Subject: One walking load carrier for rescue work

Hello,

We are a small firm building special machines to order. A university rescue group wants one large six-legged walking robot, to carry props, tools and generators over collapsed masonry where wheels and tracks give up. We need one this year; no series is planned.

It must carry 1,500 kg on a standard 1,200 × 800 mm pallet, set down on top of the body. The site is level overall but strewn with rubble. Each foot must lift 400 mm and the body must clear 300 mm. Walking at 5 m a minute with full foot lift is enough. Expect 5 km a year under full load, for five years. It must never rely on balancing, and if the power fails it must stay standing with its load.

Power comes from a 400 V, 32 A three-phase outlet through a trailing cable. People may be trapped nearby, so there can be no exhaust. Sooner or later a foot will tread on that cable, and the machine must survive it. The electrical equipment must follow EN 60204-1. The robot works in thick dust but dry weather.

The group's test hall has a suspended floor, approved for a machine of 3,500 kg unladen. Standing ready, the robot must fit a bay 5.5 m square with 2 m of headroom. Two technicians will look after it with ordinary workshop tools, so they must reach the electrics from above without taking legs off.

We are aiming at €450,000 for parts and work. As there is only one machine, nothing can be spread over later orders. Please tell us early if a target drives the price.

Kind regards,
Project office

**Design reasoning**

## What one foot has to carry

The robot may weigh 3,500 kg; I plan for 3,000 kg. With 1,500 kg on top, that is 44.1 kN.

Walking without balancing means at least three feet down. The hard case is two corner feet on one side and the middle foot on the other. The corner feet stand 1,827 mm from the centreline and the middle foot 2,168 mm, so the lone middle foot takes 44.1 × 1,827 / 3,995 = 20.2 kN. I size the legs for 22 kN.

That foot stands 1,168 mm outside its hip and 1,348 mm from its vertical kingpin. The hip needs 22 × 1.168 = 25.7 kN m, and the kingpin bears 22 × 1.348 = 30 kN m.

## How to move eighteen joints on 22 kW

The outlet gives 400 × 32 × √3 = 22 kW.

| Drive | At the brief's limits | Result |
|---|---|---|
| Hydraulic cylinders, electric pump | 63 kN at 200 bar needs 3,150 mm²; nine moving at 75 mm/s take 128 l/min, or 43 kW at constant pressure | Exceeds the outlet; 18 valves and hoses over every joint |
| Motor and reducer on each pivot | The hip needs 25.7 kN m at about 1.6 turns a minute: some 1,800:1 from a 3,000/min motor | Large special reducers that take foot shocks directly |
| Electric screw cylinders | 25.7 kN m over a 407 mm lever is 63 kN | Chosen: draws power mainly for work done |

The price aim decides the rest. All 18 axes use one bought cylinder size, rated 64 kN, 82 kN peak and 75 mm/s at most, with a 3 kW motor, brake and absolute encoder. The strokes differ: 310 mm for swing, 395 for hip and 185 for knee; the hip's also stands on a clevis instead of an eye. All six legs are the same hand, so one casting pattern and one set of jigs serve them all.

| Axis | Range | Needed | Available |
|---|---|---|---|
| Hip | 17° down, 43° up | 25.7 kN m standing | 64 × 0.407 = 26 kN m standing; 16.8 kN m fully lifted, when the foot is in the air |
| Knee | 20° out, 35° in | Little with the lower leg plumb | 12.9 kN m plumb, 7.6 kN m fully folded |
| Swing | 35° each way | Pushes the body along | 8.9 kN m at worst: 6.6 kN at the foot |

The swing drives are held to 51 kN. With the 244 mm arm, a foot that jams 1,348 mm from its kingpin then sees 51 × 0.244 / 1.348 = 9.2 kN sideways. The cable's anchorage is sized for the same pull.

## A bent upper leg makes room for the cylinder

A straight tube from hip to knee looks simpler. With the hip cylinder pinned 100 mm below it, equally far out from the hip, the pins would stand about 540 mm apart, but the cylinder is 712 mm long when closed. A tube bent through 61° lifts the rod's pin, so the pins stand 844 mm apart.

The tube is 108 × 10 mm. Under the foot's upward load, bending peaks at the rod's lug, 593 mm inside the foot: 22 kN × 593 mm / 69,200 mm³ = 189 MPa, against a yield of 355. The lug's weld sees this some 15,000 times in 25 km, once in every two steps of 0.83 m; its fatigue life is still to be worked out.

The lower leg is two 12 mm plates, 62 mm apart and closed by 6 mm strips. Eleven holes, from 62 down to 32 mm, save weight. Below it a free 75 mm ball lets a 225 mm foot lie flat on rubble without another drive.

## The kingpin and its bracket

The 60 mm kingpin turns in two bushes about 172 mm apart. Each takes 30 / 0.172 = 174 kN, or 36 MPa over 60 × 80 mm; the plugged bronze is good for 100. O-rings at the bush flanges keep dust out.

The bracket carries two forks at right angles and is waisted between them. A plate weldment would need many fitted pieces, six times over. A hollow steel casting with walls of 20 mm and more does it in one, and one pattern pays over six castings. Simple plate lugs for the cylinders are welded on.

## A body that opens from above

A closed plate box would be stiff, but six swing cylinders leave through its sides and the electrics need large hatches. I use an open lattice of square and rectangular tube on two levels, 232 mm deep. Thick-walled tube runs behind the legs. The 5 mm decks are screwed on and not counted for strength.

The pallet's ends stop 13 mm short of the next cross members, so on the bare deck its outer runners would press on 5 mm plate there. Three removable sills of 80 × 15 mm flat bar, one under each runner, bridge to those members and are screwed to them. An eye at each end of a sill takes a lashing strap pulled to 5 kN, which also presses the load down. Should two sills take the whole 14.7 kN, with half of each share at one end, that end bears 3.7 + 5 = 8.7 kN. It comes down through the pallet's end block, 106 mm from the middle of the outer member in the 483 mm bay: 8,700 × 106 × 377 / 483 / 3,000 mm³ = 240 MPa, against a yield of 355. Sills and eyes weigh 38 kg.

| Pieces | Material | Process |
|---|---|---|
| Frame tubes, pallet sills | S355 | Sawn, welded |
| Mounts, lugs, lower-leg plates | S355 | Laser-cut, some flame-cut; bores finished after welding |
| Leg bracket | Cast steel | Sand-cast, milled, bored |
| Upper-leg tube | S355 | Bent |
| Pins | 42CrMo4 | Turned, induction hardened, ground |
| Ball stud | 42CrMo4 | Turned, flats milled |
| Bosses, foot and its cap; ball seat | S355; bronze | Turned |
| Decks, panels, hood, drive boxes | S235 | Laser-cut, some bent |
| Ends of the electrics box | PA12 | Powder-printed; no tooling for a single pair |

Sawn tube and laser-cut plate suit one machine: neither needs tooling.

## Power, control and cables

Three drive boxes sit low in the frame, each with six servo drives and a motion controller. Filter fans blow clean air into them. A box on the tail holds the mains inlet, switchgear, 24 V supply and computer.

Every motor has a 12 mm power cable and an 8 mm feedback cable. The knee's follow the upper leg in straps. Knee and hip cables hang in a loop at the hip and enter through the open outrigger.

A stop first halts the axes. After 0.3 s two contactors drop the mains and the brakes' supply, and after 0.5 s the drives lose torque. The brakes are spring-applied, so a dead cable also leaves the robot standing.

Cylinders, drives, bushes, seals, switchgear and screws are bought.

## Building and servicing it

1. Weld the frame and links, finish the bores and paint.
2. Press in bushes; grind thrust washers to suit each fork.
3. Fit swing cylinders, drive boxes and side panels.
4. Hang each bracket and pin its swing cylinder; add the upper leg and hip cylinder, then the lower leg with its foot, and last the knee cylinder.
5. Lay cables, close the decks, fit the tail box and screw down the pallet sills.
6. Test stop circuit and brakes, zero the axes, stand, then walk.

Each pin is locked by one screw. Once the sills are unscrewed, deck panels lift off over the drive boxes, with tapped holes for a handle, and no leg has to come off.

## Check against the brief

| Target | Verdict |
|---|---|
| 1,500 kg payload | To be tested: at 22 kN on the foot the hip needs 63 of its 64 kN, and the frame needs a load test |
| 1,200 × 800 pallet | Size met: the deck is at least 1.09 m wide along the pallet. Support to be tested with the frame: sills under all three runners bridge to the cross members, at 240 MPa by the sum above, and have eyes to lash the load |
| Foot lift 400 mm | Met: 520 mm with the hip up 32° and the knee folded 26° |
| Body clearance 300 mm | Met: 369 mm under the kingpins |
| 5 m a minute | To be tested: 0.83 m in 8.6 s is 5.8 m a minute at 32° lift, without time for starting and stopping |
| 25 km loaded | Missed as drawn: the frame's welds are estimated at 30 km, too thin a margin. To be tested once they are strengthened and the life of the legs' welds is worked out |
| Never relies on balancing | Met on level ground with the feet near their normal places: three or more stay down, and the weight lies 1,949 × 2,168 / 4,445 = 950 mm inside the tripod's nearest edge, or over 0.5 m at the ends of a step. On rubble: to be tested, once the tipping margin below is worked out |
| Stands without power | To be tested, brake by brake |
| 32 A outlet, no exhaust | No exhaust: met. Outlet: to be tested, as the 20 kW is an estimate |
| Foot on the cable | To be tested: lug sized for 9.2 kN. The outlet needs a type B residual-current trip, as the robot's own cannot see a fault in a crushed cable |
| EN 60204-1; dust | To be tested |
| 3,500 kg unladen | Met: about 3,000 kg |
| Bay 5.5 m square, 2 m high | Met standing: about 4.1 × 4.6 × 1.8 m |
| Electrics reached from above | Met for the drive boxes and the tail box, with the load and its sills off; missed for the plugs of two swing motors, which are reached from below; the feedback plugs of two more go in from the side. These four motors need short leads to couplings under lift-off decks, at the cost of six more joints; the couplings' places and the leads' ways past the stays are still to be worked out |
| €450,000 | Not costed. One cylinder size, one leg hand and mostly tool-free processes serve it. The 1,500 kg payload drives the price through the size of 18 cylinders; these must be quoted before anything is ordered |

These weak spots remain:

- The frame's welds have a finite life. They need inspection every 5,000 loaded strides. 30 km is only 1.2 times the need, too little where a crack can drop the load: the worst joints need thicker tube or gussets, sized with the usual fatigue safety factor, at some cost in weight.
- Under the lone foot's full load, a knee may fold only about 20°; it folds further when lifted.
- A high step takes the knee drive above 2 m, so the robot must not step high in its bay. A bay mode, not yet programmed, must keep the body at standing height, lift no hip more than 12° and fold the knee with it. That holds the drive at 1.97 m or less and still raises the foot about 230 mm.
- With feet 1.8 m from their kingpins a loaded tripod can tip. The computer must therefore let no foot lift unless the weight stays inside the others by a set margin. That margin is still to be worked out, from the load's height, the slope and a stop in mid-step.

The model below has neither the stronger frame joints nor the leads and couplings of the four swing motors. Both hold up release, as do the life of the legs' welds, the bay mode, the tipping margin and the outlet's type B trip.

design.py (build123d, millimetres) builds the pieces and their assembly, and ends with product, the parts list, where each made piece names the folder of its shop programs. Its other words: bodies: what moves as one, the first standing still; joins: how the copies of a body hold; joints: a tree, each at 0 in the pose drawn; flexible: thin and springy; loops: pins that close a linkage; cables: drawn only; order: each copy with the way it comes from, and how far; show: about six seconds of the product at work; carries: the load of its use; yearly: how many are made in a year; spec: the ratings, loads, sizes and flows of such a product; drives: what moves each axis; tools: tool points with their payload. Part 1 of 4:

FILE: design.py
"""Six-legged walking robot with excavator-type legs and 18 electric servo cylinders."""

from collections import defaultdict
from math import asin, atan2, copysign, cos, degrees, dist, hypot, radians, sin, sqrt, tan

from build123d import *


# ---- Axes. A leg's points are (outward, up) from the pivot of the link that carries them.
FRAME_Z = 540  # middle of the frame above the floor
CORNER_X, CORNER_Y, CORNER_TURN, MIDDLE_Y = 1275, 660, 60, 820  # kingpins
HIP, HIP_BASE, SWING_ROD = (180, 190), (530, -73), (45, -240)  # on the coxa; the swing rod in plan
KNEE, HIP_ROD, KNEE_BASE = (1160, 670), (575, 550), (569, 835)  # on the femur
KNEE_ROD, ANKLE_X = (120, 210), 8  # on the tibia
# The knee opens until its cylinder is all but closed, and folds until the foot nears the hip cylinder.
SWING_RANGE, HIP_RANGE, KNEE_RANGE, ANKLE_RANGE = (-35, 35), (-17, 43), (-35, 20), (-45, 45)
RIGHT_MIDDLE_SWING = -17

# ---- Pivots
KING_D, MAIN_D, EYE_D = 60, 50, 30  # pins
PIN_PLAY, END_PLAY = 0.06, 0.15
KING_GAP, HIP_GAP, KNEE_GAP, EYE_GAP = 256, 130, 114, 62  # clear widths of the forks
BUSHES = {KING_D: (75, 80, 90, 7.5), MAIN_D: (60, 50, 75, 5)}  # outside, length, and the flange's diameter and thickness
BOSS_D = {KING_D: 105, MAIN_D: 86}
WASHER_D, WASHER_T, WASHER_PLAY = {KING_D: 108, MAIN_D: 92}, 2, 0.5  # thrust washers
DUST_SEALS = {KING_D: (88, 10), MAIN_D: (72, 6)}  # the O-rings' bore and cord
EYE_W, EYE_R = 60, 30
FLAG_T, FLAG_RIM, FLAG_REACH, FLAG_TIP, FLAG_TAP = 6, 9, 26, 11, 26  # the reach counts from the pin's surface
PIN_PROUD, PIN_CHAMFER, GREASE_D, NIPPLE_D, NIPPLE_DEPTH = 3, 2, 5, 10, 8
LEAD_IN, MOUTH = 0.8, 0.5  # chamfers on turned ends and on bored seats
CLEAR = {3: 3.4, 4: 4.5, 5: 5.5, 6: 6.6, 8: 9, 10: 10.5, 20: 21}  # clearance holes

# ---- Frame
TUBE, TUBE_WALL, BRACE, BRACE_WALL, TUBE_R, FRAME_H = 40, 5, 30, 4, 6, 232  # square tube of rails and posts, and of braces
POST_H = FRAME_H - 2 * TUBE
WIDE, WIDE_RAILS = 60, ("Front rail", "Rear rail", "Spine")  # 60 x 40 tube where a swing cylinder comes out or pushes
HEAVY_WALL, HEAVY_R, HEAVY_RAILS = 8, 10, ("Middle outrigger rail", "Outer outrigger rail", "Inner outrigger rail")  # thick-walled tube behind the legs
MID_X, BAY_X, END_X, NECK_X, NOSE_X = 150, 633, 1010, 1240, 1464  # cross members
SIDE_Y, END_Y, NECK_Y, NOSE_Y, BAY_TIE_Y = 583, 440, 280, 160, 40  # centre lines of the rails there
SHOULDER = (883, 501)
STRUT_RUN = {"Post": 0, "Brace": 85, "Diagonal": 150, "Long diagonal": 200}  # from a strut's foot to its head, in plan
BEARER_W, BEARER_T, BEARER_LAP, BAR_R = 40, 8, 30, 2  # flat bar under drive boxes and resistor
MOUNT_BACK, MOUNT_T, MOUNT_W, MOUNT_RAIL, MOUNT_WINDOW, GUSSET_R, GUSSET_DOWN = 80, 20, 250, 100, (120, 130, 15), 60, 10
ANCHOR_R, ANCHOR_ROOT, ANCHOR_REACH = 36, 96, 75  # the reach runs from the swing cylinder's pin to the rail's centre line
MIDDLE_ANCHOR_X, SIDE_ANCHOR_Y, NOSE_ANCHOR_ALONG = 345, 135, 90
DECK_T, PANEL_T, KERB, EDGE_BREAK = 5, 2, 12, 0.3  # the flanks' panels stand above the deck as a kerb
DECK_Z = FRAME_H / 2
SIDE_SEAM, REAR_SEAM, SEAM = 300, 110, 1  # the decks meet here and on the cross members, with this gap
# The decks' screws go into these rails, so far along. Both walls are tapped, so that a rail fits either way up and drains
DECK_TAPS = {"Front rail": (130, 620), "Rear rail": (90, 400, 800), "Front bay member": (150, 290, 742, 882), "Rear bay member": (300, 620, 720), "Side tie": (130,),
             "Middle tie": (130,), "Spine": (90,), "Bay tie": (250,), "End tie": (110,), "Inner outrigger rail": (170,), "Neck member": (130, 470), "Nose member": (70, 250)}
# A lifting handle screws into two holes at the middle of each deck that comes off for service
HANDLES, HANDLE_PITCH = {"Rear deck": (-595, -245), "Rear left deck": (-595, 360), "Middle deck": (430, -40), "Nose deck": (1220, 0), "Left deck": (520, 460), "Right deck": (520, -460)}, 120
# Sills under the pallet's three runners bridge the decks. A lashing eye stands between the two screws at each end
SILL_W, SILL_T, SILL_L, SILL_Y, SILL_PITCH, SILL_EYE_R, SILL_EYE_Z = 80, 15, 1320, (-350, 0, 350), 44, 20, 28
SILL_BOLTS = [(end * BAY_X, y + side * SILL_PITCH / 2) for end in (1, -1) for y in SILL_Y for side in (1, -1)]
UPPER_RAILS = {"Front bay member": "Upper front bay member", "Rear bay member": "Upper rear bay member"}  # these hold the sills
PANEL_SCREW_IN, PANEL_END, PANEL_R, NOTCH_L, WINDOW_RIM = 45, 4, 4, 215, 26
TETHER_Y, TETHER_W, TETHER_REACH, TETHER_R, TETHER_HOLE = -60, 120, 60, 32, 22

# ---- Coxa
# A steel casting. Its outlines are corners with their radii: (outward, up) seen from the side, and (half width, up) from the front.
COXA_SIDE = [(30, -163, 10), (144, -163, 60), (296, 38, 34), (205, 92, 50), (238, 244, 48), (116, 230, 80), (30, 154, 10)]
COXA_FLANK = [(44, -180), (74, -112, 70), (74, 56, 50), (63, 94, 75), (86, 144, 50), (86, 250)]
COXA_REACH, COXA_LIP, CAST_TAP = 335, 107, 16  # the end of the core's print, the top of the front wall, and the depth of the flag's thread
ROOM_SIDE = [(90, -120, 16), (148, -120, 20), (264, 33, 14), (186, 79, 30), (186, COXA_LIP, 8), (COXA_REACH, COXA_LIP, 30), (255, 300, 30), (90, 300, 30)]  # the cored room, run on into its print
ROOM_FLANK = [(36, -140), (54, -98, 50), (54, 30, 40), (28, 102, 24), (62, 136, 20), (62, 310)]
COXA_BACK, COXA_BACK_R, DRAFT, CAST_EDGE, CAST_COVE, CAST_STOCK = 64, 26, 1.5, 7, 3, 3
EAR_T, LOWER_EAR_T, EAR_R, EAR_ROOTS = 50, 40, 54, ((92, 58, 24), (92, 32, 22))  # the discs at which the ears run into the trunk
EAR_SEAT, FLAG_SEAT, HIP_SEAT, SEAT_R = 58, 70, (120, 140), 12  # where the milled faces end, and the radius that they run out in
HIP_W, HIP_PAD_R, HIP_PAD_TAIL = 182, 36, 14
DRAIN_AT, DRAIN_D, DRAIN_WAY, DRAIN_L = (130, -98), 36, -40, 100
NOSE_GAP, NOSE_R, NOSE_TOP, NOSE_LAND = 112, 32, 50, 6  # a nose plate wraps the belly up to 50 degrees above level
LUG_T, LUG_R, ARM_R, ARM_ROOT = 12, 42, 36, (94, 218)

# ---- Femur
FEMUR_D, FEMUR_WALL, FEMUR_RISE, FEMUR_DROP, FEMUR_BEND_R = 108, 10, 57, 4, 430
FEMUR_STUB, FEMUR_SHORT, FEMUR_CAP_T, VENT_D = 54, 150, 6, 6  # the tube runs past the hip, and stops short of the knee
TOP_LUG, TOP_LUG_R, LOW_LUG = (650, 1130), 39, (775, 1130)  # from and to along the tube
TOP_LUG_COVE, LUG_BOSS_D, LUG_BOSS_H = (965, 15), 62, 10  # where the top lug drops to its tail, and the radius there
LUG_COVER_L, LUG_COVER_SHORT = 270, 30  # the cover stops short of the knee cylinder's pin
BANDS, BAND_D, BAND_WALL, BAND_L = (150, 1168), 114.3, 3, 40
FORK_T, FORK_R, FORK_BELLY, FORK_TAIL, FORK_HOLES = 25, 54, (108, 62), (240, 24), [(95, 20), (95, -20)]  # back from the knee, and a radius or a height
ROOT_FRONT, ROOT_H, ROOT_CUT = 78, 116, 15  # the block between the fork's plates
STRAPS, STRAP_W, STRAP_T, STRAP_LOOP, GRIP_DOWN = (230, 560), 12, 1.5, 44, 62

# ---- Tibia, ankle and foot
TIBIA_BACK, TIBIA_TIP_R, HEEL_R, KNEE_R = -27, 35, 40, 55
HEEL_HOLLOW = (72, 33, 200)  # clears the cylinder's cap: from the rod's pin toward the knee, behind that line, and its radius
TIBIA_HOLES, HOLE_FIRST, HOLE_LAST, HOLE_CROWD = 11, (42, -125, 62), (14, -920, 32), 0.12  # x, z and diameter; the pitch shrinks with them
STRIP_T, STRIP_R, STRIP_INSET, DOUBLER_T = 6, 15, 6, 4
THROAT, THROAT_R, THROAT_LAND = (170, -22), 80, 7  # the hollow in front of the knee: its centre, its radius, and the land for the doubler's weld
FRONT_STRIP = [(34, -1085), (94, -395), (134, -283), (110, -100), (81, -45), (81, 5), (134, 120)]
BACK_STRIP = (-1085, -135)
ANKLE_BOLTS, ANKLE_T, SLEEVE_D, BRIDGE_Z, BRIDGE_H = (-1055, -1115), 20, 34, 150, 40
FOOT_D, FOOT_H, FOOT_EDGE, SOLE_T, SOLE_D = 225, 54, 12, 8, 215
BALL_D, BALL_PLAY, NECK_D, NECK_BLEND, NECK_FLARE = 75, 0.1, 32, 5, 25  # the neck runs into ball and collar with these radii
COLLAR_D, COLLAR_H, COLLAR_FLATS, STUD_D, STUD_PITCH, STUD_L = 60, 22, 55, 30, 2, 36
SEAT_D, SEAT_H, SEAT_PLAY = 84, 44, 0.1
SWIVEL_D, SWIVEL_H, SWIVEL_LIP, SWIVEL_PCD, SWIVEL_SCREWS = 116, 12, 10, 100, 12
BALL_Z = SOLE_T + FOOT_H
KNEE_Z = FRAME_Z + HIP[1] + KNEE[1]

# ---- Cylinder: z runs from the base pin to the rod, x toward the motor, y along the pins.
COVER_Z, COVER_T, CASE_H, BLOCK_H, CAP_H = 52, 20, 75, 40, 20
CASE_Z = COVER_Z + COVER_T
BLOCK_Z = CASE_Z + CASE_H
BARREL_Z = BLOCK_Z + BLOCK_H
CASE_W, CASE_R, BLOCK_W, BLOCK_R, CASE_SEAM, MOTOR_X = 106, 6, 100, 8, 1, 140
BARREL_W, BARREL_R, SLOT_AT, SLOT_W, SLOT_DEPTH = 95, 6, 19, 6.5, 6
BARREL_L, STROKE = {"Swing": 370, "Hip": 452, "Knee": 370}, {"Swing": 310, "Hip": 395, "Knee": 185}
TIE_PITCH, COVER_SCREW = 72, (MOTOR_X + 42, 42)  # the screw square of ISO 15552, and the cover's outer screws
HEAD_BORE, HEAD_SUNK, HEAD_KEY = 17, 2, 8
BARREL_NIPPLE, GREASER_PLATE, GREASER_HOLE = 75, (110, 64, 2), 16
ROD_D, ROD_PLAY, ROD_OUT, EYE_NECK = 60, 0.1, 3, 50  # a closed rod stands 3 out of its cap
CLEVIS_W, CLEVIS_EAR = 110, 30  # a hip cylinder's base
GEAR_D, GEAR_L = 100, 50
ADAPTER_L, MOTOR_FLANGE, MOTOR_W, MOTOR_L, ENCODER_D, ENCODER_L = 68, 120, 112, 150, 94, 65
MOTOR_Z = BLOCK_Z + GEAR_L + ADAPTER_L
PLUGS = {"Power plug": (MOTOR_Z + 120, 23, 12), "Feedback plug": (MOTOR_Z + 185, 17, 8)}  # place, thread and cable
SOCKET_Y, SOCKET_L, PLUG_H, PLUG_L = 62, 12, {"Power plug": 32, "Feedback plug": 62}, 42
# A limit switch trips 1 mm beyond its axis's range. From full speed its drive then stops a hip or knee within 1.9 mm, and a swing within 3.4.
SWITCH_L, SWITCH_H, SWITCH_PAST, MAGNET_Z = 30, 8, 1, 24  # a closed cylinder's magnet lies 24 along the barrel
THRUST, PEAK_THRUST, ROD_SPEED = 64, 82, 75  # as sold: kN, and mm a second
THRUST_LIMIT = {"Swing": 51, "Hip": PEAK_THRUST, "Knee": PEAK_THRUST}  # as set in the drives

# ---- End box and aerial
BOX_X, BOX_W, BOX_L, BOX_H, BOX_SHOULDER, BOX_TOP, BOX_BOW = -1257, 264, 660, 231, 161, 90, 50  # each end stands out by 50
BOX_BEVEL = 120  # the height of an end's bevelled aft corner
BASE_T, HOOD_T, HOOD_R, HOOD_L, SHELL, LIP_L, HOOD_SCREW_Z = 6, 2, 4, BOX_L - 1, 4, 24, (45, 125)
STOP_Y, STOP_HOLE, INLET_AT, INLET_HOLE, ISOLATOR_AT = -190, 22.3, (-60, 90), 40.5, (-150, 95)  # inlet and main switch
CLEAT_Y, CLEAT_L, CLEAT_W, CLEAT_H, CLEAT_SCREWS = -85, 80, 12, 20, (-25, 25)
HOOD_VENT_Y, HOOD_VENT_Z = 225, 81
VENT_W, VENT_SLOT, VENT_SLOTS, VENT_PITCH, FAN_T, FILTER_T = 120, (6, 96), 8, 105, 30, 10
DUCT_AT, DUCT_D, BASE_SCREWS, SHELL_SCREWS = (82, 135), 64, [(-110, -140), (-110, 140), (105, -270), (105, 300)], [(-70, 16), (70, 16)]
BRACKET_GAP, BRACKET_T, BRACKET_W, BRACKET_H, BRACKET_PIVOT, BRACKET_SCREWS = 60, 4, 70, 62, 36, (-18, 18)
HOLDER_R, HOLDER_L, AERIAL_TILT, AERIAL_BASE, WHIP = 26, 90, 19, (38, 55), (9, 125)

# ---- Electrics: length, width, height and the pitch of the two fixing holes
UNITS = {"Servo drive": (170, 60, 160, 186), "PLC": (130, 80, 70, 146), "Power supply": (150, 125, 125, 166), "Mains filter": (170, 60, 90, 186),
         "Contactor": (85, 55, 95, 101), "Breaker": (80, 72, 75, 96), "Safety relay": (100, 45, 115, 116), "Computer": (140, 45, 95, 156),
         "Mains terminals": (60, 70, 80, 76), "Fuse block": (80, 90, 100, 96), "Tilt sensor": (45, 45, 24, 61), "Braking resistor": (300, 120, 70, 316)}
# The columns and rows of a unit's terminals, where they are not two and two, and each row's share of its height
TERMINALS = {"Contactor": (2, 3), "Mains terminals": (3, 2), "Fuse block": (4, 3), "Safety relay": (4, 3), "Computer": (3, 3), "Tilt sensor": (1, 1)}
TERMINAL_ROWS, TERMINAL_OUT = (0.8, 0.55, 0.3), 3
UNIT_LUG = 3
TRAY_L, TRAY_W, TRAY_H, TRAY_T, TRAY_R, TRAY_SCREWS = 320, 420, 195, 6, 8, [(x, y) for x in (-125, 125) for y in (-198, 198)]
LID_T, LID_PLAY, PILLAR_H = 2, 0.5, 190
TRAYS = [(821, 198, 0), (339, -260, 180), (-821, -198, 180)]  # place and turn in the frame
DRIVE_X, DRIVE_PITCH, PLC_AT, BOARD_AT, RESISTOR_AT = -44, 62, (103, -95), (103, 85), (-392, 270)
BUS_X, BUS_W, BUS_H, BUS_PLUG = 60, 24, 22, (16, 12)  # the bar lies on the drives, this far ahead of their middle
TRAY_VENT_Y, TRAY_VENT_Z, ENTRY_AT, ENTRY_WINDOW, ENTRY_PITCH, ENTRY_HOLE, ENTRY_RIM = 125, 125, (-30, 135), (72, 112), (17, 18), 13, 4
BOARD_L, BOARD_W, BOARD_T, BOARD_HOLES, STANDOFF_H = 140, 80, 1.6, [(x, y) for x in (-65, 65) for y in (-35, 35)], 10
BRAKE_PLUGS, BOARD_INLET, BOARD_PLUG_H, BRAKE_OHMS = [(19 * (k - 2.5), 28) for k in range(6)], (45, -29), 12, 30
BOX_UNITS = [("Mains filter", -20, -296, 0), ("Breaker", -15, -228, 0), ("Contactor", -15, -162, 0), ("Contactor", -15, -105, 0), ("Mains terminals", -15, -37, 0),
             ("Power supply", -35, 67, 0), ("Fuse block", -30, 177, 0), ("Safety relay", -15, 247, 0), ("Computer", -30, 296, 0), ("Tilt sensor", -104, 225, -90)]
EARTH_BASE, EARTH_HOOD, EARTH_L = (-105, -30), (-10, 60), 16
AERIAL_HOLE, GROMMET_RIM, GROMMET_WALL = 10, 3, 2.5

LOW = (Align.CENTER, Align.CENTER, Align.MIN)
HIGH = (Align.CENTER, Align.CENTER, Align.MAX)


# ---- Plane geometry
def toward(point, angle, length, left=0):
    """The point so far along a heading, and so far to the left of it."""
    a = radians(angle)
    return (point[0] + length * cos(a) - left * sin(a), point[1] + length * sin(a) + left * cos(a))


def heading(a, b):
    return degrees(atan2(b[1] - a[1], b[0] - a[0]))


def crossing(a, angle_a, b, angle_b):
    """Where two lines meet, each given by a point and a heading."""
    return toward(a, angle_a, dist(a, b) * sin(radians(angle_b - heading(a, b))) / sin(radians(angle_b - angle_a)))


def contour(*discs):
    """The face inside a band that runs anticlockwise round discs (x, y, r): r > 0 bulges, r < 0 is hollow, none is a corner."""
    discs = [(*d, 0)[:3] for d in discs]
    pairs = list(zip(discs, discs[1:] + discs[:1]))
    ways = [heading(a, b) + degrees(asin(max(-1, min(1, (a[2] - b[2]) / dist(a[:2], b[:2]))))) for a, b in pairs]
    edges = []
    for k, (a, b) in enumerate(pairs):
        came, goes = ways[k - 1], ways[k]
        if a[2]:
            sweep = (goes - came) % 360 if a[2] > 0 else -((came - goes) % 360)
            edges.append(Edge.make_three_point_arc(*(toward(a, came + f * sweep, 0, -a[2]) for f in (0, 0.5, 1))))
        start, end = toward(a, goes, 0, -a[2]), toward(b, goes, 0, -b[2])
        if dist(start, end) > 0.001:
            edges.append(Edge.make_line(start, end))
    return Face(Wire(edges))


def turns(line):
    """How far a line of points turns to the left at each inner point."""
    return [(heading(b, c) - heading(a, b) + 180) % 360 - 180 for a, b, c in zip(line, line[1:], line[2:])]


def rounded(corners):
    """The discs that round these corners (x, y, radius) of an outline."""
    ring = [corner[:2] for corner in (corners[-1], *corners, corners[0])]
    radii = [copysign((*corner, 0)[2], turn) for corner, turn in zip(corners, turns(ring))]
    return [(*toward(corner, heading(before, corner), -r * tan(radians(turn / 2)), r), r) for before, corner, turn, r in zip(ring, corners, turns(ring), radii)]


def bent(line, thickness, radius):
    """The edge of a sheet whose middle follows the line, with this radius inside its bends."""
    first, last = heading(*line[:2]), heading(*line[-2:])
    right, left, middle = [], [], radius + thickness / 2
    for before, corner, turn in zip(line, line[1:], turns(line)):
        centre = toward(corner, heading(before, corner), -middle * tan(radians(abs(turn) / 2)), middle if turn > 0 else -middle)
        right.append((*centre, radius + thickness if turn > 0 else -radius))
        left.append((*centre, -radius if turn > 0 else radius + thickness))
    return contour(toward(line[0], first, 0, -thickness / 2), *right, toward(line[-1], last, 0, -thickness / 2),
                   toward(line[-1], last, 0, thickness / 2), *left[::-1], toward(line[0], first, 0, thickness / 2))


def turned(*points):
    """A half section (radius, height), to be revolved about z."""
    return Plane.XZ * contour(*points)


def flag_screw(pin, diameter, angle):
    return toward(pin, angle, diameter / 2 + FLAG_REACH)


def square(pitch):
    return [(x * pitch / 2, y * pitch / 2) for x, y in ((1, 1), (-1, 1), (-1, -1), (1, -1))]


# Each pin: its diameter, the outside width of its fork, and the way its flag points
PINS = {"King pin": (KING_D, KING_GAP + EAR_T + LOWER_EAR_T), "Hip pin": (MAIN_D, HIP_W), "Knee pin": (MAIN_D, KNEE_GAP + 2 * FORK_T),
        "Eye pin": (EYE_D, EYE_GAP + 2 * LUG_T), "Lug pin": (EYE_D, EYE_GAP + 2 * LUG_T + LUG_BOSS_H),
        "Nose pin": (EYE_D, NOSE_GAP + 2 * LUG_T), "Anchor pin": (EYE_D, POST_H)}
FLAG_WAY = {"king": 0, "hip": 190, "knee": 176, "hip base": 170, "hip rod": 30, "knee base": -135, "knee rod": -105, "swing rod": 58, "anchor": 90}


# ---- Frame
def rail_tip(side):
    """Where a corner outrigger's rail meets its mount plate."""
    return toward((CORNER_X, CORNER_Y), CORNER_TURN, -MOUNT_BACK, side * MOUNT_RAIL)


def mirrored(point, sides):
    return (point[0] * sides[0], point[1] * sides[1])


def rail_plan():
    """Each rail of a level: the ends of its centre line, and the headings of its two saw cuts."""
    half, inset = TUBE / 2, (WIDE - TUBE) / 2
    side, end, neck, nose = (MID_X + half, SIDE_Y - inset), (END_X - half, END_Y - 8), (NECK_X + half, NECK_Y - 5), (NOSE_X, NOSE_Y)
    front, shoulder, taper = heading(side, SHOULDER), heading(SHOULDER, end), heading(neck, nose)
    root, waist = (END_X, END_Y + half), (MID_X, SIDE_Y + half + 1)
    outer = heading(root, rail_tip(1))
    bay = crossing(toward(side, front, 0, -WIDE / 2), front, (BAY_X, 0), 90)[1]
    knuckle = heading(SHOULDER, crossing(toward(side, front, 0, WIDE / 2), front, toward(end, shoulder, 0, half), shoulder))
    snout, elbow = (taper - 90) / 2 + 90, (outer - 90) / 2
    across = lambda x, y, cut=0: ((x, -y), (x, y), -cut, cut)
    between = lambda x0, x1, y: ((x0 + half, y), (x1 - half, y), 90, 90)
    return {"Middle cross member": across(*waist), "Front bay member": across(BAY_X, bay, front), "Rear bay member": across(BAY_X, SIDE_Y + half - WIDE),
            "End cross member": across(*root, elbow), "Neck member": across(NECK_X, NECK_Y + half), "Nose member": across(NOSE_X, NOSE_Y, snout),
            "Spine": between(MID_X, BAY_X, -inset), "Middle tie": between(-MID_X, MID_X, 0), "Side tie": between(-MID_X, MID_X, SIDE_Y), "Bay tie": between(BAY_X, END_X, -BAY_TIE_Y),
            "Front rail": (side, SHOULDER, 90, knuckle), "Shoulder rail": (SHOULDER, end, knuckle, 90), "Nose rail": (neck, nose, 90, snout),
            "Rear rail": (side, crossing(side, 0, toward(root, outer, 0, half), outer), 90, outer),
            "Middle outrigger rail": (waist, (MOUNT_RAIL, MIDDLE_Y - MOUNT_BACK), 0, 0),
            "Outer outrigger rail": (root, rail_tip(1), elbow, CORNER_TURN + 90),
            "Inner outrigger rail": ((NECK_X, NECK_Y + half), rail_tip(-1), 0, CORNER_TURN + 90)}


RAILS = rail_plan()
PANELLED = {"Front rail": 3, "Rear rail": 3, "Nose rail": 2, "Nose member": 2}  # screws a rail
QUARTERS = [(1, 1), (1, -1), (-1, 1), (-1, -1)]
FRONT_LEFT, FRONT_RIGHT, REAR_LEFT, REAR_RIGHT = ([quarter] for quarter in QUARTERS)
OPPOSITE = FRONT_LEFT + REAR_RIGHT
# Stays brace both levels in plan. Each runs from so far along one rail to so far along another
STAYS = {"Front bay stay": ("Front rail", 33, "Front bay member", 550), "Rear bay stay": ("Rear rail", 30, "Rear bay member", 598),
         "Corner stay": ("Front bay member", 37, "Bay tie", 308), "Rear stay": ("Rear bay member", 1061, "End cross member", 900),
         "Short neck stay": ("End cross member", 399, "Neck member", 36), "Long neck stay": ("End cross member", 465, "Neck member", 562),
         "End tie": ("End cross member", 887, "Inner outrigger rail", 25), "Outrigger stay": ("Outer outrigger rail", 190, "Inner outrigger rail", 90)}
RAIL_SIDES = {"Front bay member": FRONT_LEFT, "Rear bay member": REAR_LEFT, "Middle tie": FRONT_LEFT, "Front rail": QUARTERS[:2], "Shoulder rail": QUARTERS[:2],
              "Rear rail": QUARTERS[2:], "Rear stay": QUARTERS[2:], "Front bay stay": FRONT_LEFT, "Rear bay stay": REAR_RIGHT,
              **dict.fromkeys(("End tie", "Nose rail", "Outrigger stay", *HEAVY_RAILS), QUARTERS)}  # the others lie opposite


def rail_section(name):
    return WIDE if name in WIDE_RAILS else TUBE, TUBE, HEAVY_WALL if name in HEAVY_RAILS else TUBE_WALL


def station(name, s, sides=(1, 1)):
    """The point so far along a rail, and the rail's heading."""
    a, b = (mirrored(end, sides) for end in RAILS[name][:2])
    return toward(a, heading(a, b), s), heading(a, b)


def stay_plan(first, s, second, t):
    """A stay is mitred to the two flanks that face each other."""
    def flank(name, at, way, other):
        return toward(at, way, 0, copysign(rail_section(name)[0] / 2, sin(radians(heading(at, other) - way))))
    (a, way_a), (b, way_b) = station(first, s), station(second, t)
    return flank(first, a, way_a, b), flank(second, b, way_b, a), way_a, way_b


for stay, hosts in STAYS.items():
    RAILS[stay] = stay_plan(*hosts)

# The struts between the two levels
# Posts: the rail, its quarters, and how far along it each stands
POSTS = [("Middle cross member", OPPOSITE, (24, 604, 1184)), ("Front bay member", FRONT_LEFT, (456,)), ("Rear bay member", REAR_LEFT, (583,)),
         ("End cross member", OPPOSITE, (420, 900)), ("Neck member", OPPOSITE, (24,)), ("Nose member", OPPOSITE, (25,)),
         ("Front rail", FRONT_LEFT, (330,)), ("Front rail", FRONT_RIGHT, (532,)), ("Rear rail", REAR_LEFT, (532,)), ("Rear rail", REAR_RIGHT, (323, 873)),
         ("Outer outrigger rail", FRONT_RIGHT + REAR_LEFT, (125,))]
# Girders: the rail, its quarters, from and to how far along it a zigzag of struts runs; the first of them rises
GIRDERS = [("Middle cross member", OPPOSITE, 44, 584, ("Brace", "Diagonal", "Diagonal")),
           ("Middle tie", OPPOSITE, 130, 260, ("Brace",)),
           ("Spine", OPPOSITE, 443, 235, ("Diagonal",)),
           ("Bay tie", OPPOSITE, 205, 0, ("Diagonal",)),
           ("Bay tie", OPPOSITE, 205, 337, ("Brace",)),
           ("End cross member", OPPOSITE, 637, 440, ("Diagonal",)),
           ("End cross member", OPPOSITE, 637, 870, ("Diagonal",)),
           ("Front bay member", FRONT_LEFT, 476, 990, ("Long diagonal", "Long diagonal")),
           ("Rear bay member", REAR_LEFT, 563, 0, ("Long diagonal", "Long diagonal")),
           ("Front bay member", FRONT_LEFT, 0, 310, ("Brace", "Brace")),
           ("Rear bay member", REAR_LEFT, 1086, 740, ("Diagonal", "Brace")),
           ("Front rail", FRONT_LEFT, 350, 700, ("Diagonal", "Brace")),
           ("Shoulder rail", FRONT_LEFT, -6, 116, ("Brace",)),
           ("Front rail", FRONT_RIGHT, 0, 512, ("Long diagonal", "Long diagonal")),
           ("Rear rail", REAR_LEFT, 0, 512, ("Long diagonal", "Long diagonal")),
           ("Rear rail", REAR_RIGHT, 343, 853, ("Long diagonal", "Long diagonal")),
           ("Middle outrigger rail", QUARTERS, 9, 138, ("Brace",)),
           ("Outer outrigger rail", OPPOSITE, 25, 226, ("Diagonal",)),
           ("Inner outrigger rail", QUARTERS, 54, 250, ("Diagonal",))]


def leg_plan():
    """Each leg: its kingpin, its mount's heading, its swing cylinder's base pin, and the heading from there to the rail."""
    neck, nose = RAILS["Nose rail"][:2]
    x, y = toward(neck, heading(neck, nose), NOSE_ANCHOR_ALONG, -ANCHOR_REACH)
    legs = {"front left": ((CORNER_X, CORNER_Y), CORNER_TURN, (x, -y), -heading(neck, nose) - 90),
            "middle left": ((0, MIDDLE_Y), 90, (MIDDLE_ANCHOR_X, ANCHOR_REACH), -90),
            "front right": ((CORNER_X, -CORNER_Y), -CORNER_TURN, (BAY_X + ANCHOR_REACH, -SIDE_ANCHOR_Y), 180)}
    for name, (king, turn, anchor, back) in zip(("rear right", "middle right", "rear left"), list(legs.values())):
        legs[name] = ((-king[0], -king[1]), turn + 180, (-anchor[0], -anchor[1]), back + 180)
    return legs


LEGS = leg_plan()
IN_NOSE = ("front left", "rear right")  # these legs' swing cylinders lie in the noses, which are open from below


def rail_cuts(name):
    """A rail's length along its centre line, and its two mitres."""
    a, b, *cuts = RAILS[name]
    return dist(a, b), *((heading(a, b) - cut) % 180 - 90 for cut in cuts)


def rail_outside(name):
    """How far to a rail's left its panel lies, and where that face starts and ends."""
    length, start, end = rail_cuts(name)
    left = rail_section(name)[0] / (-2 if name == "Nose member" else 2)
    return left, left * tan(radians(start)), length + left * tan(radians(end))


def panel_screws(name):
    _, start, end = rail_outside(name)
    count = PANELLED[name]
    return [start + PANEL_SCREW_IN + k * (end - start - 2 * PANEL_SCREW_IN) / (count - 1) for k in range(count)]


def rail_holes(name):
    """Tapped holes for the screws of panels and decks: place, the way in, and thread."""
    left = rail_outside(name)[0]
    holes = [((x, left, 0), (0, -copysign(1, left), 0), 5) for x in panel_screws(name)] if name in PANELLED else []
    return holes + [((x, 0, up * TUBE / 2), (0, 0, -up), 5) for x in DECK_TAPS.get(name, ()) for up in (1, -1)]


def corner_radius(wall):
    return {0: BAR_R, HEAVY_WALL: HEAVY_R}.get(wall, TUBE_R)


def sawn(width, height, wall, length, start=0, end=0, holes=()):
    """A length of tube with holes through one wall or, with no wall, of solid bar with holes right through."""
    with BuildPart() as bar:
        with BuildSketch(Plane.YZ.offset(-width)):
            RectangleRounded(width, height, corner_radius(wall))
            if wall:
                RectangleRounded(width - 2 * wall, height - 2 * wall, corner_radius(wall) - wall, mode=Mode.SUBTRACT)
        extrude(amount=length + 2 * width)
        for x, mitre, keep in ((0, start, Keep.TOP), (length, end, Keep.BOTTOM)):
            split(bisect_by=Plane((x, 0, 0), z_dir=(1, -tan(radians(mitre)), 0)), keep=keep)
        for at, way, thread in holes:
            with Locations(Plane(at, z_dir=way)):
                Cylinder(thread / 2, wall + 1 if wall else width, align=LOW, mode=Mode.SUBTRACT)
    return bar.part


STRUT_SECTIONS = {name: (BRACE, BRACE, BRACE_WALL) if run else (TUBE, TUBE, TUBE_WALL) for name, run in STRUT_RUN.items()}


def make_rail(name):
    return sawn(*rail_section(name), *rail_cuts(name), rail_holes(name))


def make_upper_rail(name):
    """A bay member of the upper level. Only its top wall is tapped for the sills, clear of the struts' welds."""
    sides, start = RAIL_SIDES[name][0], RAILS[name][0][1]
    up = sides[0] * sides[1]  # the rear one is laid upside down
    taps = [((y - start, 0, up * TUBE / 2), (0, 0, -up), 6) for x, y in SILL_BOLTS if x > 0]
    return sawn(*rail_section(name), *rail_cuts(name), rail_holes(name) + taps)


def strut_cuts(name):
    """A strut's length along its centre line, and its two mitres."""
    lean = degrees(atan2(STRUT_RUN[name], POST_H))
    return hypot(STRUT_RUN[name], POST_H), lean, lean


def make_strut(name):
    return sawn(*STRUT_SECTIONS[name], *strut_cuts(name))


def strut_plan():
    """Each strut, where its foot stands, and the way it leans. Those of a girder have equal gaps for their welds."""
    struts = [("Post", *station(rail, s, sides)) for rail, quarters, row in POSTS for sides in quarters for s in row]
    for rail, quarters, start, end, row in GIRDERS:
        spans = [STRUT_RUN[piece] + BRACE / cos(radians(strut_cuts(piece)[1])) for piece in row]
        gap, on = (abs(end - start) - sum(spans)) / (len(row) + 1), copysign(1, end - start)
        for k, piece in enumerate(row):
            middle, leans = start + on * (sum(spans[:k]) + spans[k] / 2 + (k + 1) * gap), on * (-1) ** k
            for sides in quarters:
                foot, way = station(rail, middle - leans * STRUT_RUN[piece] / 2, sides)
                struts.append((piece, foot, way if leans > 0 else way + 180))
    return struts


def unit_screws(name, at, turn=0):
    return [toward(at, turn, side * UNITS[name][3] / 2) for side in (1, -1)]


def tray_screws(number):
    x, y, turn = TRAYS[number]
    return [toward((x, y), turn, *at) for at in TRAY_SCREWS]


# Each bearer: the cross members that it hangs under, and the x and thread of its holes. The resistor's take the frame's earth post too
BEARERS = {"Short bearer": (BAY_X, END_X, [(x, 6) for x, _ in tray_screws(0)[::2]]),
           "Long bearer": (MID_X, BAY_X, [(x, 6) for x, _ in tray_screws(1)[::2]] + [(-RESISTOR_AT[0], 5)])}
EARTH_FRAME = (-tray_screws(1)[0][0], unit_screws("Braking resistor", RESISTOR_AT, -90)[0][1])


def bearer_cuts(name):
    """Where a bearer starts in the frame, its length, and its tapped holes."""
    first, last, taps = BEARERS[name]
    start = first + TUBE / 2 - BEARER_LAP
    return start, last - first - TUBE + 2 * BEARER_LAP, [((x - start, 0, BEARER_T / 2), (0, 0, -1), thread) for x, thread in taps]


def make_bearer(name):
    _, length, holes = bearer_cuts(name)
    return sawn(BEARER_W, BEARER_T, 0, length, holes=holes)


def plate(outline, thickness, holes=(), edge=0, openings=()):
    """A flat plate with holes (x, y, diameter), or blind ones (x, y, diameter, depth). The edges of its outline and of its round openings may be broken."""
    with BuildPart() as flat:
        extrude(outline, amount=thickness, dir=(0, 0, 1))
        for x, y, diameter in openings:
            with Locations((x, y, thickness)):
                Hole(diameter / 2)
        if edge:
            chamfer(flat.edges().filter_by(Plane.XY), edge)
        for x, y, diameter, *depth in holes:
            with Locations((x, y, thickness)):
                Hole(diameter / 2, *depth)
    return flat.part


def oblong(x0, x1, y0, y1, r=0):
    return contour((x0 + r, y0 + r, r), (x1 - r, y0 + r, r), (x1 - r, y1 - r, r), (x0 + r, y1 - r, r))


def pin_holes(*pins):
    """For each (place, diameter, flag): the bore and the tapped hole of the flag's screw."""
    return [hole for at, d, flag in pins for hole in ((*at, d), (*flag_screw(at, d, FLAG_WAY[flag]), 8, FLAG_TAP))]


def make_mount_plate():
    with BuildPart() as mount:
        with BuildSketch():
            RectangleRounded(MOUNT_W, FRAME_H, PANEL_R)
            RectangleRounded(*MOUNT_WINDOW, mode=Mode.SUBTRACT)
        extrude(amount=MOUNT_T)
        chamfer(mount.edges().filter_by(Plane.XY), EDGE_BREAK)
    return mount.part


def make_mount_gusset():
    back = MOUNT_T - MOUNT_BACK
    return plate(contour((0, 0, GUSSET_R), (back + 8, MOUNT_RAIL + 8), (back, MOUNT_RAIL + 8), (back, -MOUNT_RAIL - 8), (back + 8, -MOUNT_RAIL - 8)), MOUNT_T, [(0, 0, BOSS_D[KING_D] + 0.2)], EDGE_BREAK)


ANCHOR_T = (POST_H - EYE_GAP) / 2
ANCHOR_PINS = [((0, 0), EYE_D, "anchor")]


def make_anchor_lug():
    back = ANCHOR_REACH + TUBE / 2 - TUBE_R
    return plate(contour((0, 0, ANCHOR_R), (ANCHOR_ROOT / 2, back), (-ANCHOR_ROOT / 2, back)), ANCHOR_T, pin_holes(*ANCHOR_PINS), EDGE_BREAK)


def deck_outline():
    """It follows the rails, just inside the panels, and covers the mount plates."""
    def line(name, side=1):
        a, b = RAILS[name][:2]
        return toward(a, heading(a, b), 0, side * (TUBE - SEAM) / 2), heading(a, b)

    def quarter(*flank):
        lines = [((0, MIDDLE_Y - MOUNT_BACK + MOUNT_T), 0), line("Middle outrigger rail", -1), *map(line, flank), line("Outer outrigger rail"),
                 (toward((CORNER_X, CORNER_Y), CORNER_TURN, MOUNT_T - MOUNT_BACK), CORNER_TURN + 90), line("Inner outrigger rail", -1), line("Nose rail"), line("Nose member", -1)]
        return [crossing(*a, *b) for a, b in zip(lines, lines[1:])]
    front, rear = quarter("Front rail", "Shoulder rail"), quarter("Rear rail")
    return contour(*front[::-1], *[(-x, y) for x, y in rear], *[(-x, -y) for x, y in rear[::-1]], *[(x, -y) for x, y in front])


FAR = 2 * NOSE_X
DECKS = {"Tail deck": (-FAR, -END_X, -FAR, FAR),  # its seam lets the rear decks come off while the end box stays
         "Rear deck": (-END_X, -MID_X, -FAR, REAR_SEAM), "Rear left deck": (-END_X, -MID_X, REAR_SEAM, FAR),
         "Middle deck": (-MID_X, END_X, -SIDE_SEAM, SIDE_SEAM), "Nose deck": (END_X, FAR, -SIDE_SEAM, SIDE_SEAM),
         "Left deck": (-MID_X, FAR, SIDE_SEAM, FAR), "Right deck": (-MID_X, FAR, -FAR, -SIDE_SEAM)}
SINK_D = 11.3  # ISO 10642 M5
DECK_SCREWS = [station(rail, s, sides)[0] for rail, row in DECK_TAPS.items() for sides in RAIL_SIDES.get(rail, OPPOSITE) for s in row]
DUCT = (BOX_X + DUCT_AT[0], DUCT_AT[1], DUCT_D)


def deck_screws(name):
    x0, x1, y0, y1 = DECKS[name]
    return [(x, y) for x, y in DECK_SCREWS if x0 < x < x1 and y0 < y < y1]


def deck_taps(name):
    """The tapped holes for a lifting handle, or for the end box."""
    if name in HANDLES:
        return [(*toward(HANDLES[name], 0, side * HANDLE_PITCH / 2), 6) for side in (1, -1)]
    return [(BOX_X + x, y, 6) for x, y in BASE_SCREWS]


def make_deck(name):
    x0, x1, y0, y1 = DECKS[name]
    with BuildSketch() as outline:
        add(deck_outline())
        add(oblong(x0 + SEAM / 2, x1 - SEAM / 2, y0 + SEAM / 2, y1 - SEAM / 2), mode=Mode.INTERSECT)
    with BuildPart() as deck:
        sills = [(x, y, CLEAR[6]) for x, y in SILL_BOLTS if x0 < x < x1 and y0 < y < y1]
        add(plate(outline.sketch, DECK_T, deck_taps(name) + sills + [DUCT] * (name == "Tail deck"), EDGE_BREAK))
        with Locations(*[(x, y, DECK_T) for x, y in deck_screws(name)]):
            CounterSinkHole(CLEAR[5] / 2, SINK_D / 2, counter_sink_angle=90)
    return deck.part


def make_pallet_sill():
    holes = [((SILL_L / 2 + end * BAY_X, side * SILL_PITCH / 2, SILL_T / 2), (0, 0, -1), CLEAR[6]) for end in (1, -1) for side in (1, -1)]
    return sawn(SILL_W, SILL_T, 0, SILL_L, holes=holes)


def make_lashing_eye():
    outline = contour((0, SILL_EYE_Z, SILL_EYE_R), (-SILL_EYE_R, 0), (SILL_EYE_R, 0))
    return plate(outline, LUG_T, edge=EDGE_BREAK, openings=[(0, SILL_EYE_Z, CLEAR[20])])


def make_tether_lug():
    """The tether's cable sock is shackled here, with a slack loop up to the inlet, so that the frame takes its pull: 9.2 kN from a leg that treads on it."""
    root = TUBE / 2 - TUBE_R
    outline = contour((-TETHER_REACH, 0, TETHER_R), (-root, -TETHER_W / 2), (root, -TETHER_W / 2), (root, TETHER_W / 2), (-root, TETHER_W / 2))
    return plate(outline, LUG_T, edge=EDGE_BREAK, openings=[(-TETHER_REACH, 0, TETHER_HOLE)])


PANELS = {"Side panel": "Front rail", "Notched side panel": "Front rail", "Rear side panel": "Rear rail", "Window panel": "Nose rail", "Nose panel": "Nose member"}


def make_panel(name):
    """Drawn about the middle of its rails. A notch lets a swing cylinder out."""
    _, start, end = rail_outside(PANELS[name])
    half, proud = (end - start) / 2 - PANEL_END, DECK_T + (KERB if PANELS[name] in ("Front rail", "Rear rail") else 0)
    with BuildPart() as panel:
        with BuildSketch():
            add(oblong(-half, half, -FRAME_H / 2, FRAME_H / 2 + proud, PANEL_R))
            if name in ("Notched side panel", "Rear side panel"):
                with Locations((-half, 0)):
                    RectangleRounded(2 * NOTCH_L, POST_H, 8, mode=Mode.SUBTRACT)
            if name == "Window panel":
                RectangleRounded(2 * (half - WINDOW_RIM / 2), POST_H - WINDOW_RIM / 2, 6, mode=Mode.SUBTRACT)
        extrude(amount=PANEL_T)
        chamfer(panel.edges().filter_by(Plane.XY), EDGE_BREAK)
        with Locations(*[(x - (start + end) / 2, side * (POST_H + TUBE) / 2, PANEL_T) for x in panel_screws(PANELS[name]) for side in (1, -1)]):
            Hole(CLEAR[5] / 2)
    return panel.part


# ---- Pivots
def sleeve(outside, inside, length, edge=0):
    with BuildPart() as ring:
        Cylinder(outside / 2, length, align=LOW)
        Hole(inside / 2)
        if edge:
            chamfer(ring.edges().filter_by(GeomType.CIRCLE), edge)
    return ring.part


BOSSES = {"King boss": (KING_D, KING_GAP), "Hip boss": (MAIN_D, HIP_GAP), "Knee boss": (MAIN_D, KNEE_GAP)}


def boss_sizes(name):
    """A boss takes a bush from each end; the room between the two holds grease."""
    pin, gap = BOSSES[name]
    seat, _, _, flange = BUSHES[pin]
    return BOSS_D[pin], seat, gap - 2 * (flange + END_PLAY + WASHER_T), LEAD_IN


def boss_length(name):
    return boss_sizes(name)[2]


def make_boss(name):
    outside, inside, length, edge = boss_sizes(name)
    with BuildPart() as boss:
        add(sleeve(outside, inside, length, edge))
        if name == "King boss":  # the kingpin bends too hard to be drilled, so its grease goes in here
            with Locations(Plane((0, outside / 2, length / 2), z_dir=(0, 1, 0))):
                CounterBoreHole((NIPPLE_D - 1) / 2, NIPPLE_D / 2, NIPPLE_DEPTH, outside / 2)
    return boss.part


ANKLE_SLEEVE = (SLEEVE_D, CLEAR[20], EYE_GAP, 0.5)


def make_bush(pin):
    """The flange takes the side thrust; the grease leaves across it."""
    seat, length, rim, flange = BUSHES[pin]
    bore, end = pin / 2, flange - length
    with BuildPart() as bush:
        revolve(turned((bore, end), (seat / 2 - LEAD_IN, end), (seat / 2, end + LEAD_IN), (seat / 2, 0), (rim / 2, 0), (rim / 2, flange), (bore + LEAD_IN, flange), (bore, flange - LEAD_IN)))
    return bush.part


def make_dust_seal(pin):
    """An O-ring, stretched over the bush's flange and squeezed between boss and thrust washer: by 12 to 17 % at hip and knee, over all the end play."""
    bore, cord = DUST_SEALS[pin]
    with BuildPart() as seal:
        Torus((bore + cord) / 2, cord / 2)
    return seal.part


def make_thrust_washer(pin):
    """The bush's flange and the dust seal run on it. Each pair is ground to suit its welded fork, to between 1 and 3 mm, for 0.3 of end play;
    it is bedded in epoxy on the fork's inner faces, square to a mandrel in the pin's bores."""
    return sleeve(WASHER_D[pin], pin + WASHER_PLAY, WASHER_T)


def pin_ends(name):
    """A pin's flag lies on z = 0."""
    return -PINS[name][1] - PIN_PROUD, FLAG_T + PIN_PROUD


def make_pin(name):
    diameter, width = PINS[name]
    tip, top = pin_ends(name)
    with BuildPart() as pin:
        with Locations((0, 0, tip)):
            Cylinder((diameter - PIN_PLAY) / 2, top - tip, align=LOW)
        chamfer(pin.edges().filter_by(GeomType.CIRCLE), PIN_CHAMFER)
        if diameter == MAIN_D:  # grease way; it opens between the two bushes, where the pin bends least
            with Locations((0, 0, top)):
                Hole(NIPPLE_D / 2, NIPPLE_DEPTH)
                Hole((NIPPLE_D - 1) / 2, top + width / 2 + GREASE_D)
            with Locations(Plane((0, 0, -width / 2), z_dir=(1, 0, 0))):
                Cylinder(GREASE_D / 2, diameter, align=LOW, mode=Mode.SUBTRACT)
    return pin.part


def make_flag(pin):
    tail = flag_screw((0, 0), pin, 0)
    return plate(contour((0, 0, pin / 2 + FLAG_RIM), (*tail, FLAG_TIP)), FLAG_T, [(0, 0, pin + 0.3), (*tail, CLEAR[8])])


# ---- Coxa
NOSE_PINS, ARM_PINS = [(HIP_BASE, EYE_D, "hip base")], [(SWING_ROD, EYE_D, "swing rod")]
EAR_FLAG, HIP_FLAG = flag_screw((0, 0), KING_D, FLAG_WAY["king"]), flag_screw(HIP, MAIN_D, FLAG_WAY["hip"])
COXA_TOP, COXA_FOOT, BELLY_Y = KING_GAP / 2 + EAR_T, -KING_GAP / 2 - LOWER_EAR_T, COXA_FLANK[1][0]


def drafted(discs, start, end):
    """An outline in the leg's plane, drawn from one y to another with the mould's draft."""
    with BuildPart() as prism:
        loft([Plane.XZ.offset(-y) * contour(*[(x, z, r - (y - start) * tan(radians(DRAFT))) for x, z, r in discs]) for y in (start, end)], ruled=True)
    return prism.part


def off_parting(edges):
    return [edge for edge in edges if edge.center().Y > 1]


def half_trunk(side, flank, back_radius=0):
    """What lies left of the parting inside an outline from the side and one from the front, with its edges rounded."""
    outline = drafted(rounded(side), 0, HIP_W / 2)
    with BuildPart() as half:
        extrude(Plane.YZ * contour(*rounded([(0, flank[0][1]), *flank, (0, flank[-1][1])])), amount=COXA_REACH, dir=(1, 0, 0))
        if back_radius:
            split(bisect_by=Plane((COXA_BACK, 0, 0), z_dir=toward((0, 0), -DRAFT, 1)))
            fillet([edge for edge in half.faces().sort_by(Axis.X)[0].edges() if edge.center().Y > flank[0][0]], back_radius)
        add(outline, mode=Mode.INTERSECT)
        fillet(off_parting(half.edges(Select.NEW)), CAST_EDGE)
    return half.part


def half_ear(low, high, root):
    """As cast, with stock on both faces."""
    with BuildPart() as ear:
        extrude(contour((0, 0, EAR_R), (*mirrored(root, (1, -1)), root[2]), root), amount=KING_GAP, both=True)
        split(bisect_by=Plane.XZ, keep=Keep.BOTTOM)
        for z, way in ((low - CAST_STOCK, 1), (high + CAST_STOCK, -1)):
            split(bisect_by=Plane((0, 0, z), z_dir=(0, -tan(radians(DRAFT)), way)))
        faces = ear.faces().sort_by(Axis.Z)
        fillet(off_parting(faces[0].edges() + faces[-1].edges()), CAST_EDGE)
    return ear.part


def coxa_outside():
    """The casting's skin: a trunk that is waisted between belly and hip fork, the kingpin's two ears, and a pad round each end of the hip pin."""
    trunk = half_trunk(COXA_SIDE, COXA_FLANK, COXA_BACK_R)
    pad = drafted([(*HIP, HIP_PAD_R), (*HIP_FLAG, HIP_PAD_TAIL)], BELLY_Y, HIP_W / 2 + CAST_STOCK)
    ears = half_ear(KING_GAP / 2, COXA_TOP, EAR_ROOTS[0]), half_ear(COXA_FOOT, -KING_GAP / 2, EAR_ROOTS[1])
    with BuildPart() as outside:
        add(trunk)
        for limb in (pad, *ears):
            add(limb)
            fillet(off_parting(outside.edges(Select.NEW)), CAST_COVE)
        mirror(about=Plane.XZ)
    return outside.part


def coxa_room():
    """The trunk is a closed box with 20 mm walls that thicken at the waist; it is open between the hip's cheeks and drained at its foot."""
    half, (x, z) = half_trunk(ROOM_SIDE, ROOM_FLANK), toward((0, 0), DRAIN_WAY, 1)
    with BuildPart() as room:
        add(half)
        mirror(about=Plane.XZ)
        with Locations(Plane((DRAIN_AT[0], 0, DRAIN_AT[1]), z_dir=(x, 0, z))):
            Cylinder(DRAIN_D / 2, DRAIN_L, align=LOW)
    return room.part


def make_coxa_bracket():
    outside, room = coxa_outside(), coxa_room()
    with BuildPart() as bracket:
        add(outside)
        add(room, mode=Mode.SUBTRACT)
        for x, low, high in ((EAR_SEAT, -KING_GAP / 2, KING_GAP / 2), (FLAG_SEAT, COXA_TOP, KING_GAP), (EAR_SEAT, -KING_GAP, COXA_FOOT)):  # the ears' faces
            extrude(Plane.XZ * oblong(-2 * EAR_R, x, low, high), amount=HIP_W, both=True, mode=Mode.SUBTRACT)
        extrude(Pos(0, 0, HIP_SEAT[1]) * oblong(HIP_SEAT[0], COXA_REACH, -HIP_GAP / 2, HIP_GAP / 2, SEAT_R), amount=KING_GAP, mode=Mode.SUBTRACT)
        for side in (1, -1):
            face = Plane((HIP[0], side * HIP_W / 2, HIP[1]), z_dir=(0, side, 0))
            split(bisect_by=face, keep=Keep.BOTTOM)
            with Locations(face):
                CounterSinkHole(MAIN_D / 2, MAIN_D / 2 + MOUTH, HIP_W / 2, 90)
        with Locations((0, 0, COXA_TOP), Pos(0, 0, COXA_FOOT) * Rot(180, 0, 0)):
            CounterSinkHole(KING_D / 2, KING_D / 2 + MOUTH, KING_GAP / 2, 90)
        with Locations((*EAR_FLAG, COXA_TOP)):
            Hole(4, CAST_TAP)
        with Locations(Plane((HIP_FLAG[0], HIP_W / 2, HIP_FLAG[1]), z_dir=(0, 1, 0))):
            Hole(4, HIP_W)
    return bracket.part


def make_nose_plate():
    """Its root follows the bracket's belly, and is bevelled and welded right through. The hip cylinder's 82 kN give it 210 MPa."""
    (x, z, radius), slant = rounded(COXA_SIDE)[2], heading(*COXA_SIDE[1:3])
    radius -= NOSE_GAP / 2 * tan(radians(DRAFT))
    heel = crossing(toward((x, z), slant, 0, -radius), slant, (0, HIP_BASE[1] - NOSE_R), 0)
    outline = contour(heel, (*HIP_BASE, NOSE_R), toward((x, z), NOSE_TOP, radius + NOSE_LAND), toward((x, z), NOSE_TOP, radius), (x, z, -radius))
    return plate(outline, LUG_T, pin_holes(*NOSE_PINS), EDGE_BREAK)


def make_swing_arm():
    """It is welded right through to the bracket's flank; the swing cylinder's 51 kN give its root 170 MPa."""
    return plate(contour((*SWING_ROD, ARM_R), (ARM_ROOT[1], -BELLY_Y - 30), (ARM_ROOT[1], -BELLY_Y), (ARM_ROOT[0], -BELLY_Y)), LUG_T, pin_holes(*ARM_PINS), EDGE_BREAK)


# ---- Femur
FEMUR_TURN = FEMUR_RISE + FEMUR_DROP
FEMUR_CORNER = crossing((0, 0), FEMUR_RISE, KNEE, -FEMUR_DROP)
BEND_START = hypot(*FEMUR_CORNER) - FEMUR_BEND_R * tan(radians(FEMUR_TURN / 2))
BEND_END = BEND_START + FEMUR_BEND_R * radians(FEMUR_TURN)
BEND_CENTRE = toward((0, 0), FEMUR_RISE, BEND_START, -FEMUR_BEND_R)

FEMUR_L = BEND_END + dist(FEMUR_CORNER, KNEE) - FEMUR_BEND_R * tan(radians(FEMUR_TURN / 2))
BOSS_SEAT = BOSS_D[MAIN_D] + 0.2
LUG_SEAT = sqrt(FEMUR_D ** 2 - (EYE_GAP + 2 * EDGE_BREAK) ** 2) / 2 + 0.03  # where a lug's broken inner edge meets the tube
TOP_LUG_PINS, LOW_LUG_PINS, FORK_PINS = [(KNEE_BASE, EYE_D, "knee base")], [(HIP_ROD, EYE_D, "hip rod")], [(KNEE, MAIN_D, "knee")]


def femur_slope(s):
    return FEMUR_RISE - degrees((min(max(s, BEND_START), BEND_END) - BEND_START) / FEMUR_BEND_R)


def on_femur(s, above=0):
    """The point s along the tube from the hip, and so far above its centre line."""
    return toward(BEND_CENTRE, femur_slope(s), s - min(max(s, BEND_START), BEND_END), FEMUR_BEND_R + above)


def make_femur_tube():
    start, end = on_femur(-FEMUR_STUB), on_femur(FEMUR_L - FEMUR_SHORT)
    with BuildPart() as tube:
        with BuildLine() as path:
            FilletPolyline(start, FEMUR_CORNER, end, radius=FEMUR_BEND_R)
        with BuildSketch(Plane(start, z_dir=toward((0, 0), FEMUR_RISE, 1))):
            Circle(FEMUR_D / 2)
            Circle(FEMUR_D / 2 - FEMUR_WALL, mode=Mode.SUBTRACT)
        sweep(path=path.wire())
        Cylinder(BOSS_SEAT / 2, 2 * FEMUR_D, mode=Mode.SUBTRACT)
    return tube.part


def make_femur_cap():
    return sleeve(FEMUR_D - FEMUR_WALL, VENT_D, FEMUR_CAP_T)


def make_femur_band():
    return sleeve(BAND_D, BAND_D - 2 * BAND_WALL, BAND_L)


TOP_LUG_TOE = on_femur(TOP_LUG[0], LUG_SEAT + LUG_T)
TOP_LUG_SLOPE = heading(TOP_LUG_TOE, KNEE_BASE) + degrees(asin(TOP_LUG_R / dist(TOP_LUG_TOE, KNEE_BASE)))  # of its back


def make_top_lug():
    (start, end), (cove, radius) = TOP_LUG, TOP_LUG_COVE
    outline = contour(on_femur(start, LUG_SEAT), (*BEND_CENTRE, -FEMUR_BEND_R - LUG_SEAT), on_femur(end, LUG_SEAT), on_femur(end, LUG_SEAT + LUG_T),
                      (*on_femur(cove, LUG_SEAT + LUG_T + 4 + radius), -radius), (*KNEE_BASE, TOP_LUG_R), TOP_LUG_TOE)
    return plate(outline, LUG_T, pin_holes(*TOP_LUG_PINS), EDGE_BREAK)


def make_lug_cover():
    return plate(oblong(-LUG_COVER_SHORT - LUG_COVER_L, -LUG_COVER_SHORT, -EYE_GAP / 2, EYE_GAP / 2), STRIP_T)


def make_lower_lug():
    start, end = LOW_LUG
    outline = contour(on_femur(end, -LUG_SEAT), (*BEND_CENTRE, FEMUR_BEND_R - LUG_SEAT), on_femur(start, -LUG_SEAT), (*HIP_ROD, LUG_R), on_femur(end, -LUG_SEAT - LUG_T))
    return plate(outline, LUG_T, pin_holes(*LOW_LUG_PINS), EDGE_BREAK)


LUG_BOSS = (LUG_BOSS_D, EYE_D, LUG_BOSS_H, LEAD_IN)


def make_lug_boss():
    return sleeve(*LUG_BOSS)


def behind_knee(back, above=0):
    return on_femur(FEMUR_L - back, above)


FORK_TAPS = [(*behind_knee(*at), 8) for at in FORK_HOLES]


def make_fork_plate():
    knee, belly, tail = [(*behind_knee(back), radius) for back, radius in ((0, FORK_R), FORK_BELLY, FORK_TAIL)]
    return plate(contour(knee, belly, tail, belly), FORK_T, [*pin_holes(*FORK_PINS), *FORK_TAPS], EDGE_BREAK)


def make_fork_root():
    """The tube is butt-welded to its back and the fork's plates to its sides, so that they stand free for 78 mm only.
    The sides are milled to the fork's width."""
    half = [(FEMUR_SHORT, -ROOT_H / 2), (ROOT_FRONT + ROOT_CUT, -ROOT_H / 2), (ROOT_FRONT, ROOT_CUT - ROOT_H / 2)]
    return plate(contour(*[behind_knee(*at) for at in half], *[behind_knee(back, -above) for back, above in half[::-1]]), KNEE_GAP)


STRAP_OUT = (FEMUR_D + STRAP_LOOP) / 2 + STRAP_T


def make_cable_strap():
    with BuildPart() as strap:
        for grow, mode in ((STRAP_T, Mode.ADD), (0, Mode.SUBTRACT)):
            for x, diameter in ((0, FEMUR_D), (STRAP_OUT, STRAP_LOOP)):
                with Locations((x, 0)):
                    Cylinder(diameter / 2 + grow, STRAP_W, mode=mode)
    return strap.part


GRIP_Z = (BRACE + STRAP_LOOP) / 2 + STRAP_T  # the middle of a cord grip's loop, from its strut's


def make_cord_grip():
    """A band round an outrigger's strut, with a loop that holds a leg's cables across it."""
    with BuildPart() as grip:
        for grow, mode in ((STRAP_T, Mode.ADD), (0, Mode.SUBTRACT)):
            with BuildSketch(Plane.YZ):
                RectangleRounded(BRACE + 2 * grow, BRACE + 2 * grow, BAR_R + grow)
            extrude(amount=STRAP_W / 2, both=True, mode=mode)
            with Locations((0, 0, GRIP_Z)):
                Cylinder(STRAP_LOOP / 2 + grow, STRAP_W, rotation=(90, 0, 0), mode=mode)
    return grip.part


# ---- Tibia, ankle and foot
TIBIA_W = EYE_GAP + 2 * LUG_T
TIBIA_PINS = [(KNEE_ROD, EYE_D, "knee rod")]
KNEE_HOLE = (0, 0, BOSS_SEAT)
BOLT_HOLES = [(ANKLE_X, z, CLEAR[20]) for z in ANKLE_BOLTS]


def lightening_holes():
    holes = []
    for k in range(TIBIA_HOLES):
        f = k / (TIBIA_HOLES - 1)
        run = f + HOLE_CROWD * f * (1 - f)
        holes.append(tuple(round(a + (b - a) * g) for a, b, g in zip(HOLE_FIRST, HOLE_LAST, (run, run, f))))
    return holes


def make_tibia_side():
    down, behind, radius = HEEL_HOLLOW
    hollow = (*toward(KNEE_ROD, heading(KNEE_ROD, (0, 0)), down, -behind - radius), -radius)
    outline = contour((ANKLE_X, ANKLE_BOLTS[1], TIBIA_TIP_R), (163, -412, -60), (115, -282, 30), (91, -106, 30), (*THROAT, -THROAT_R), (100, 128, 46),
                      (*KNEE_ROD, HEEL_R), hollow, (0, 0, KNEE_R), (TIBIA_BACK - 120, -110, -120))
    return plate(outline, LUG_T, [KNEE_HOLE, *BOLT_HOLES, *pin_holes(*TIBIA_PINS)], EDGE_BREAK, lightening_holes())
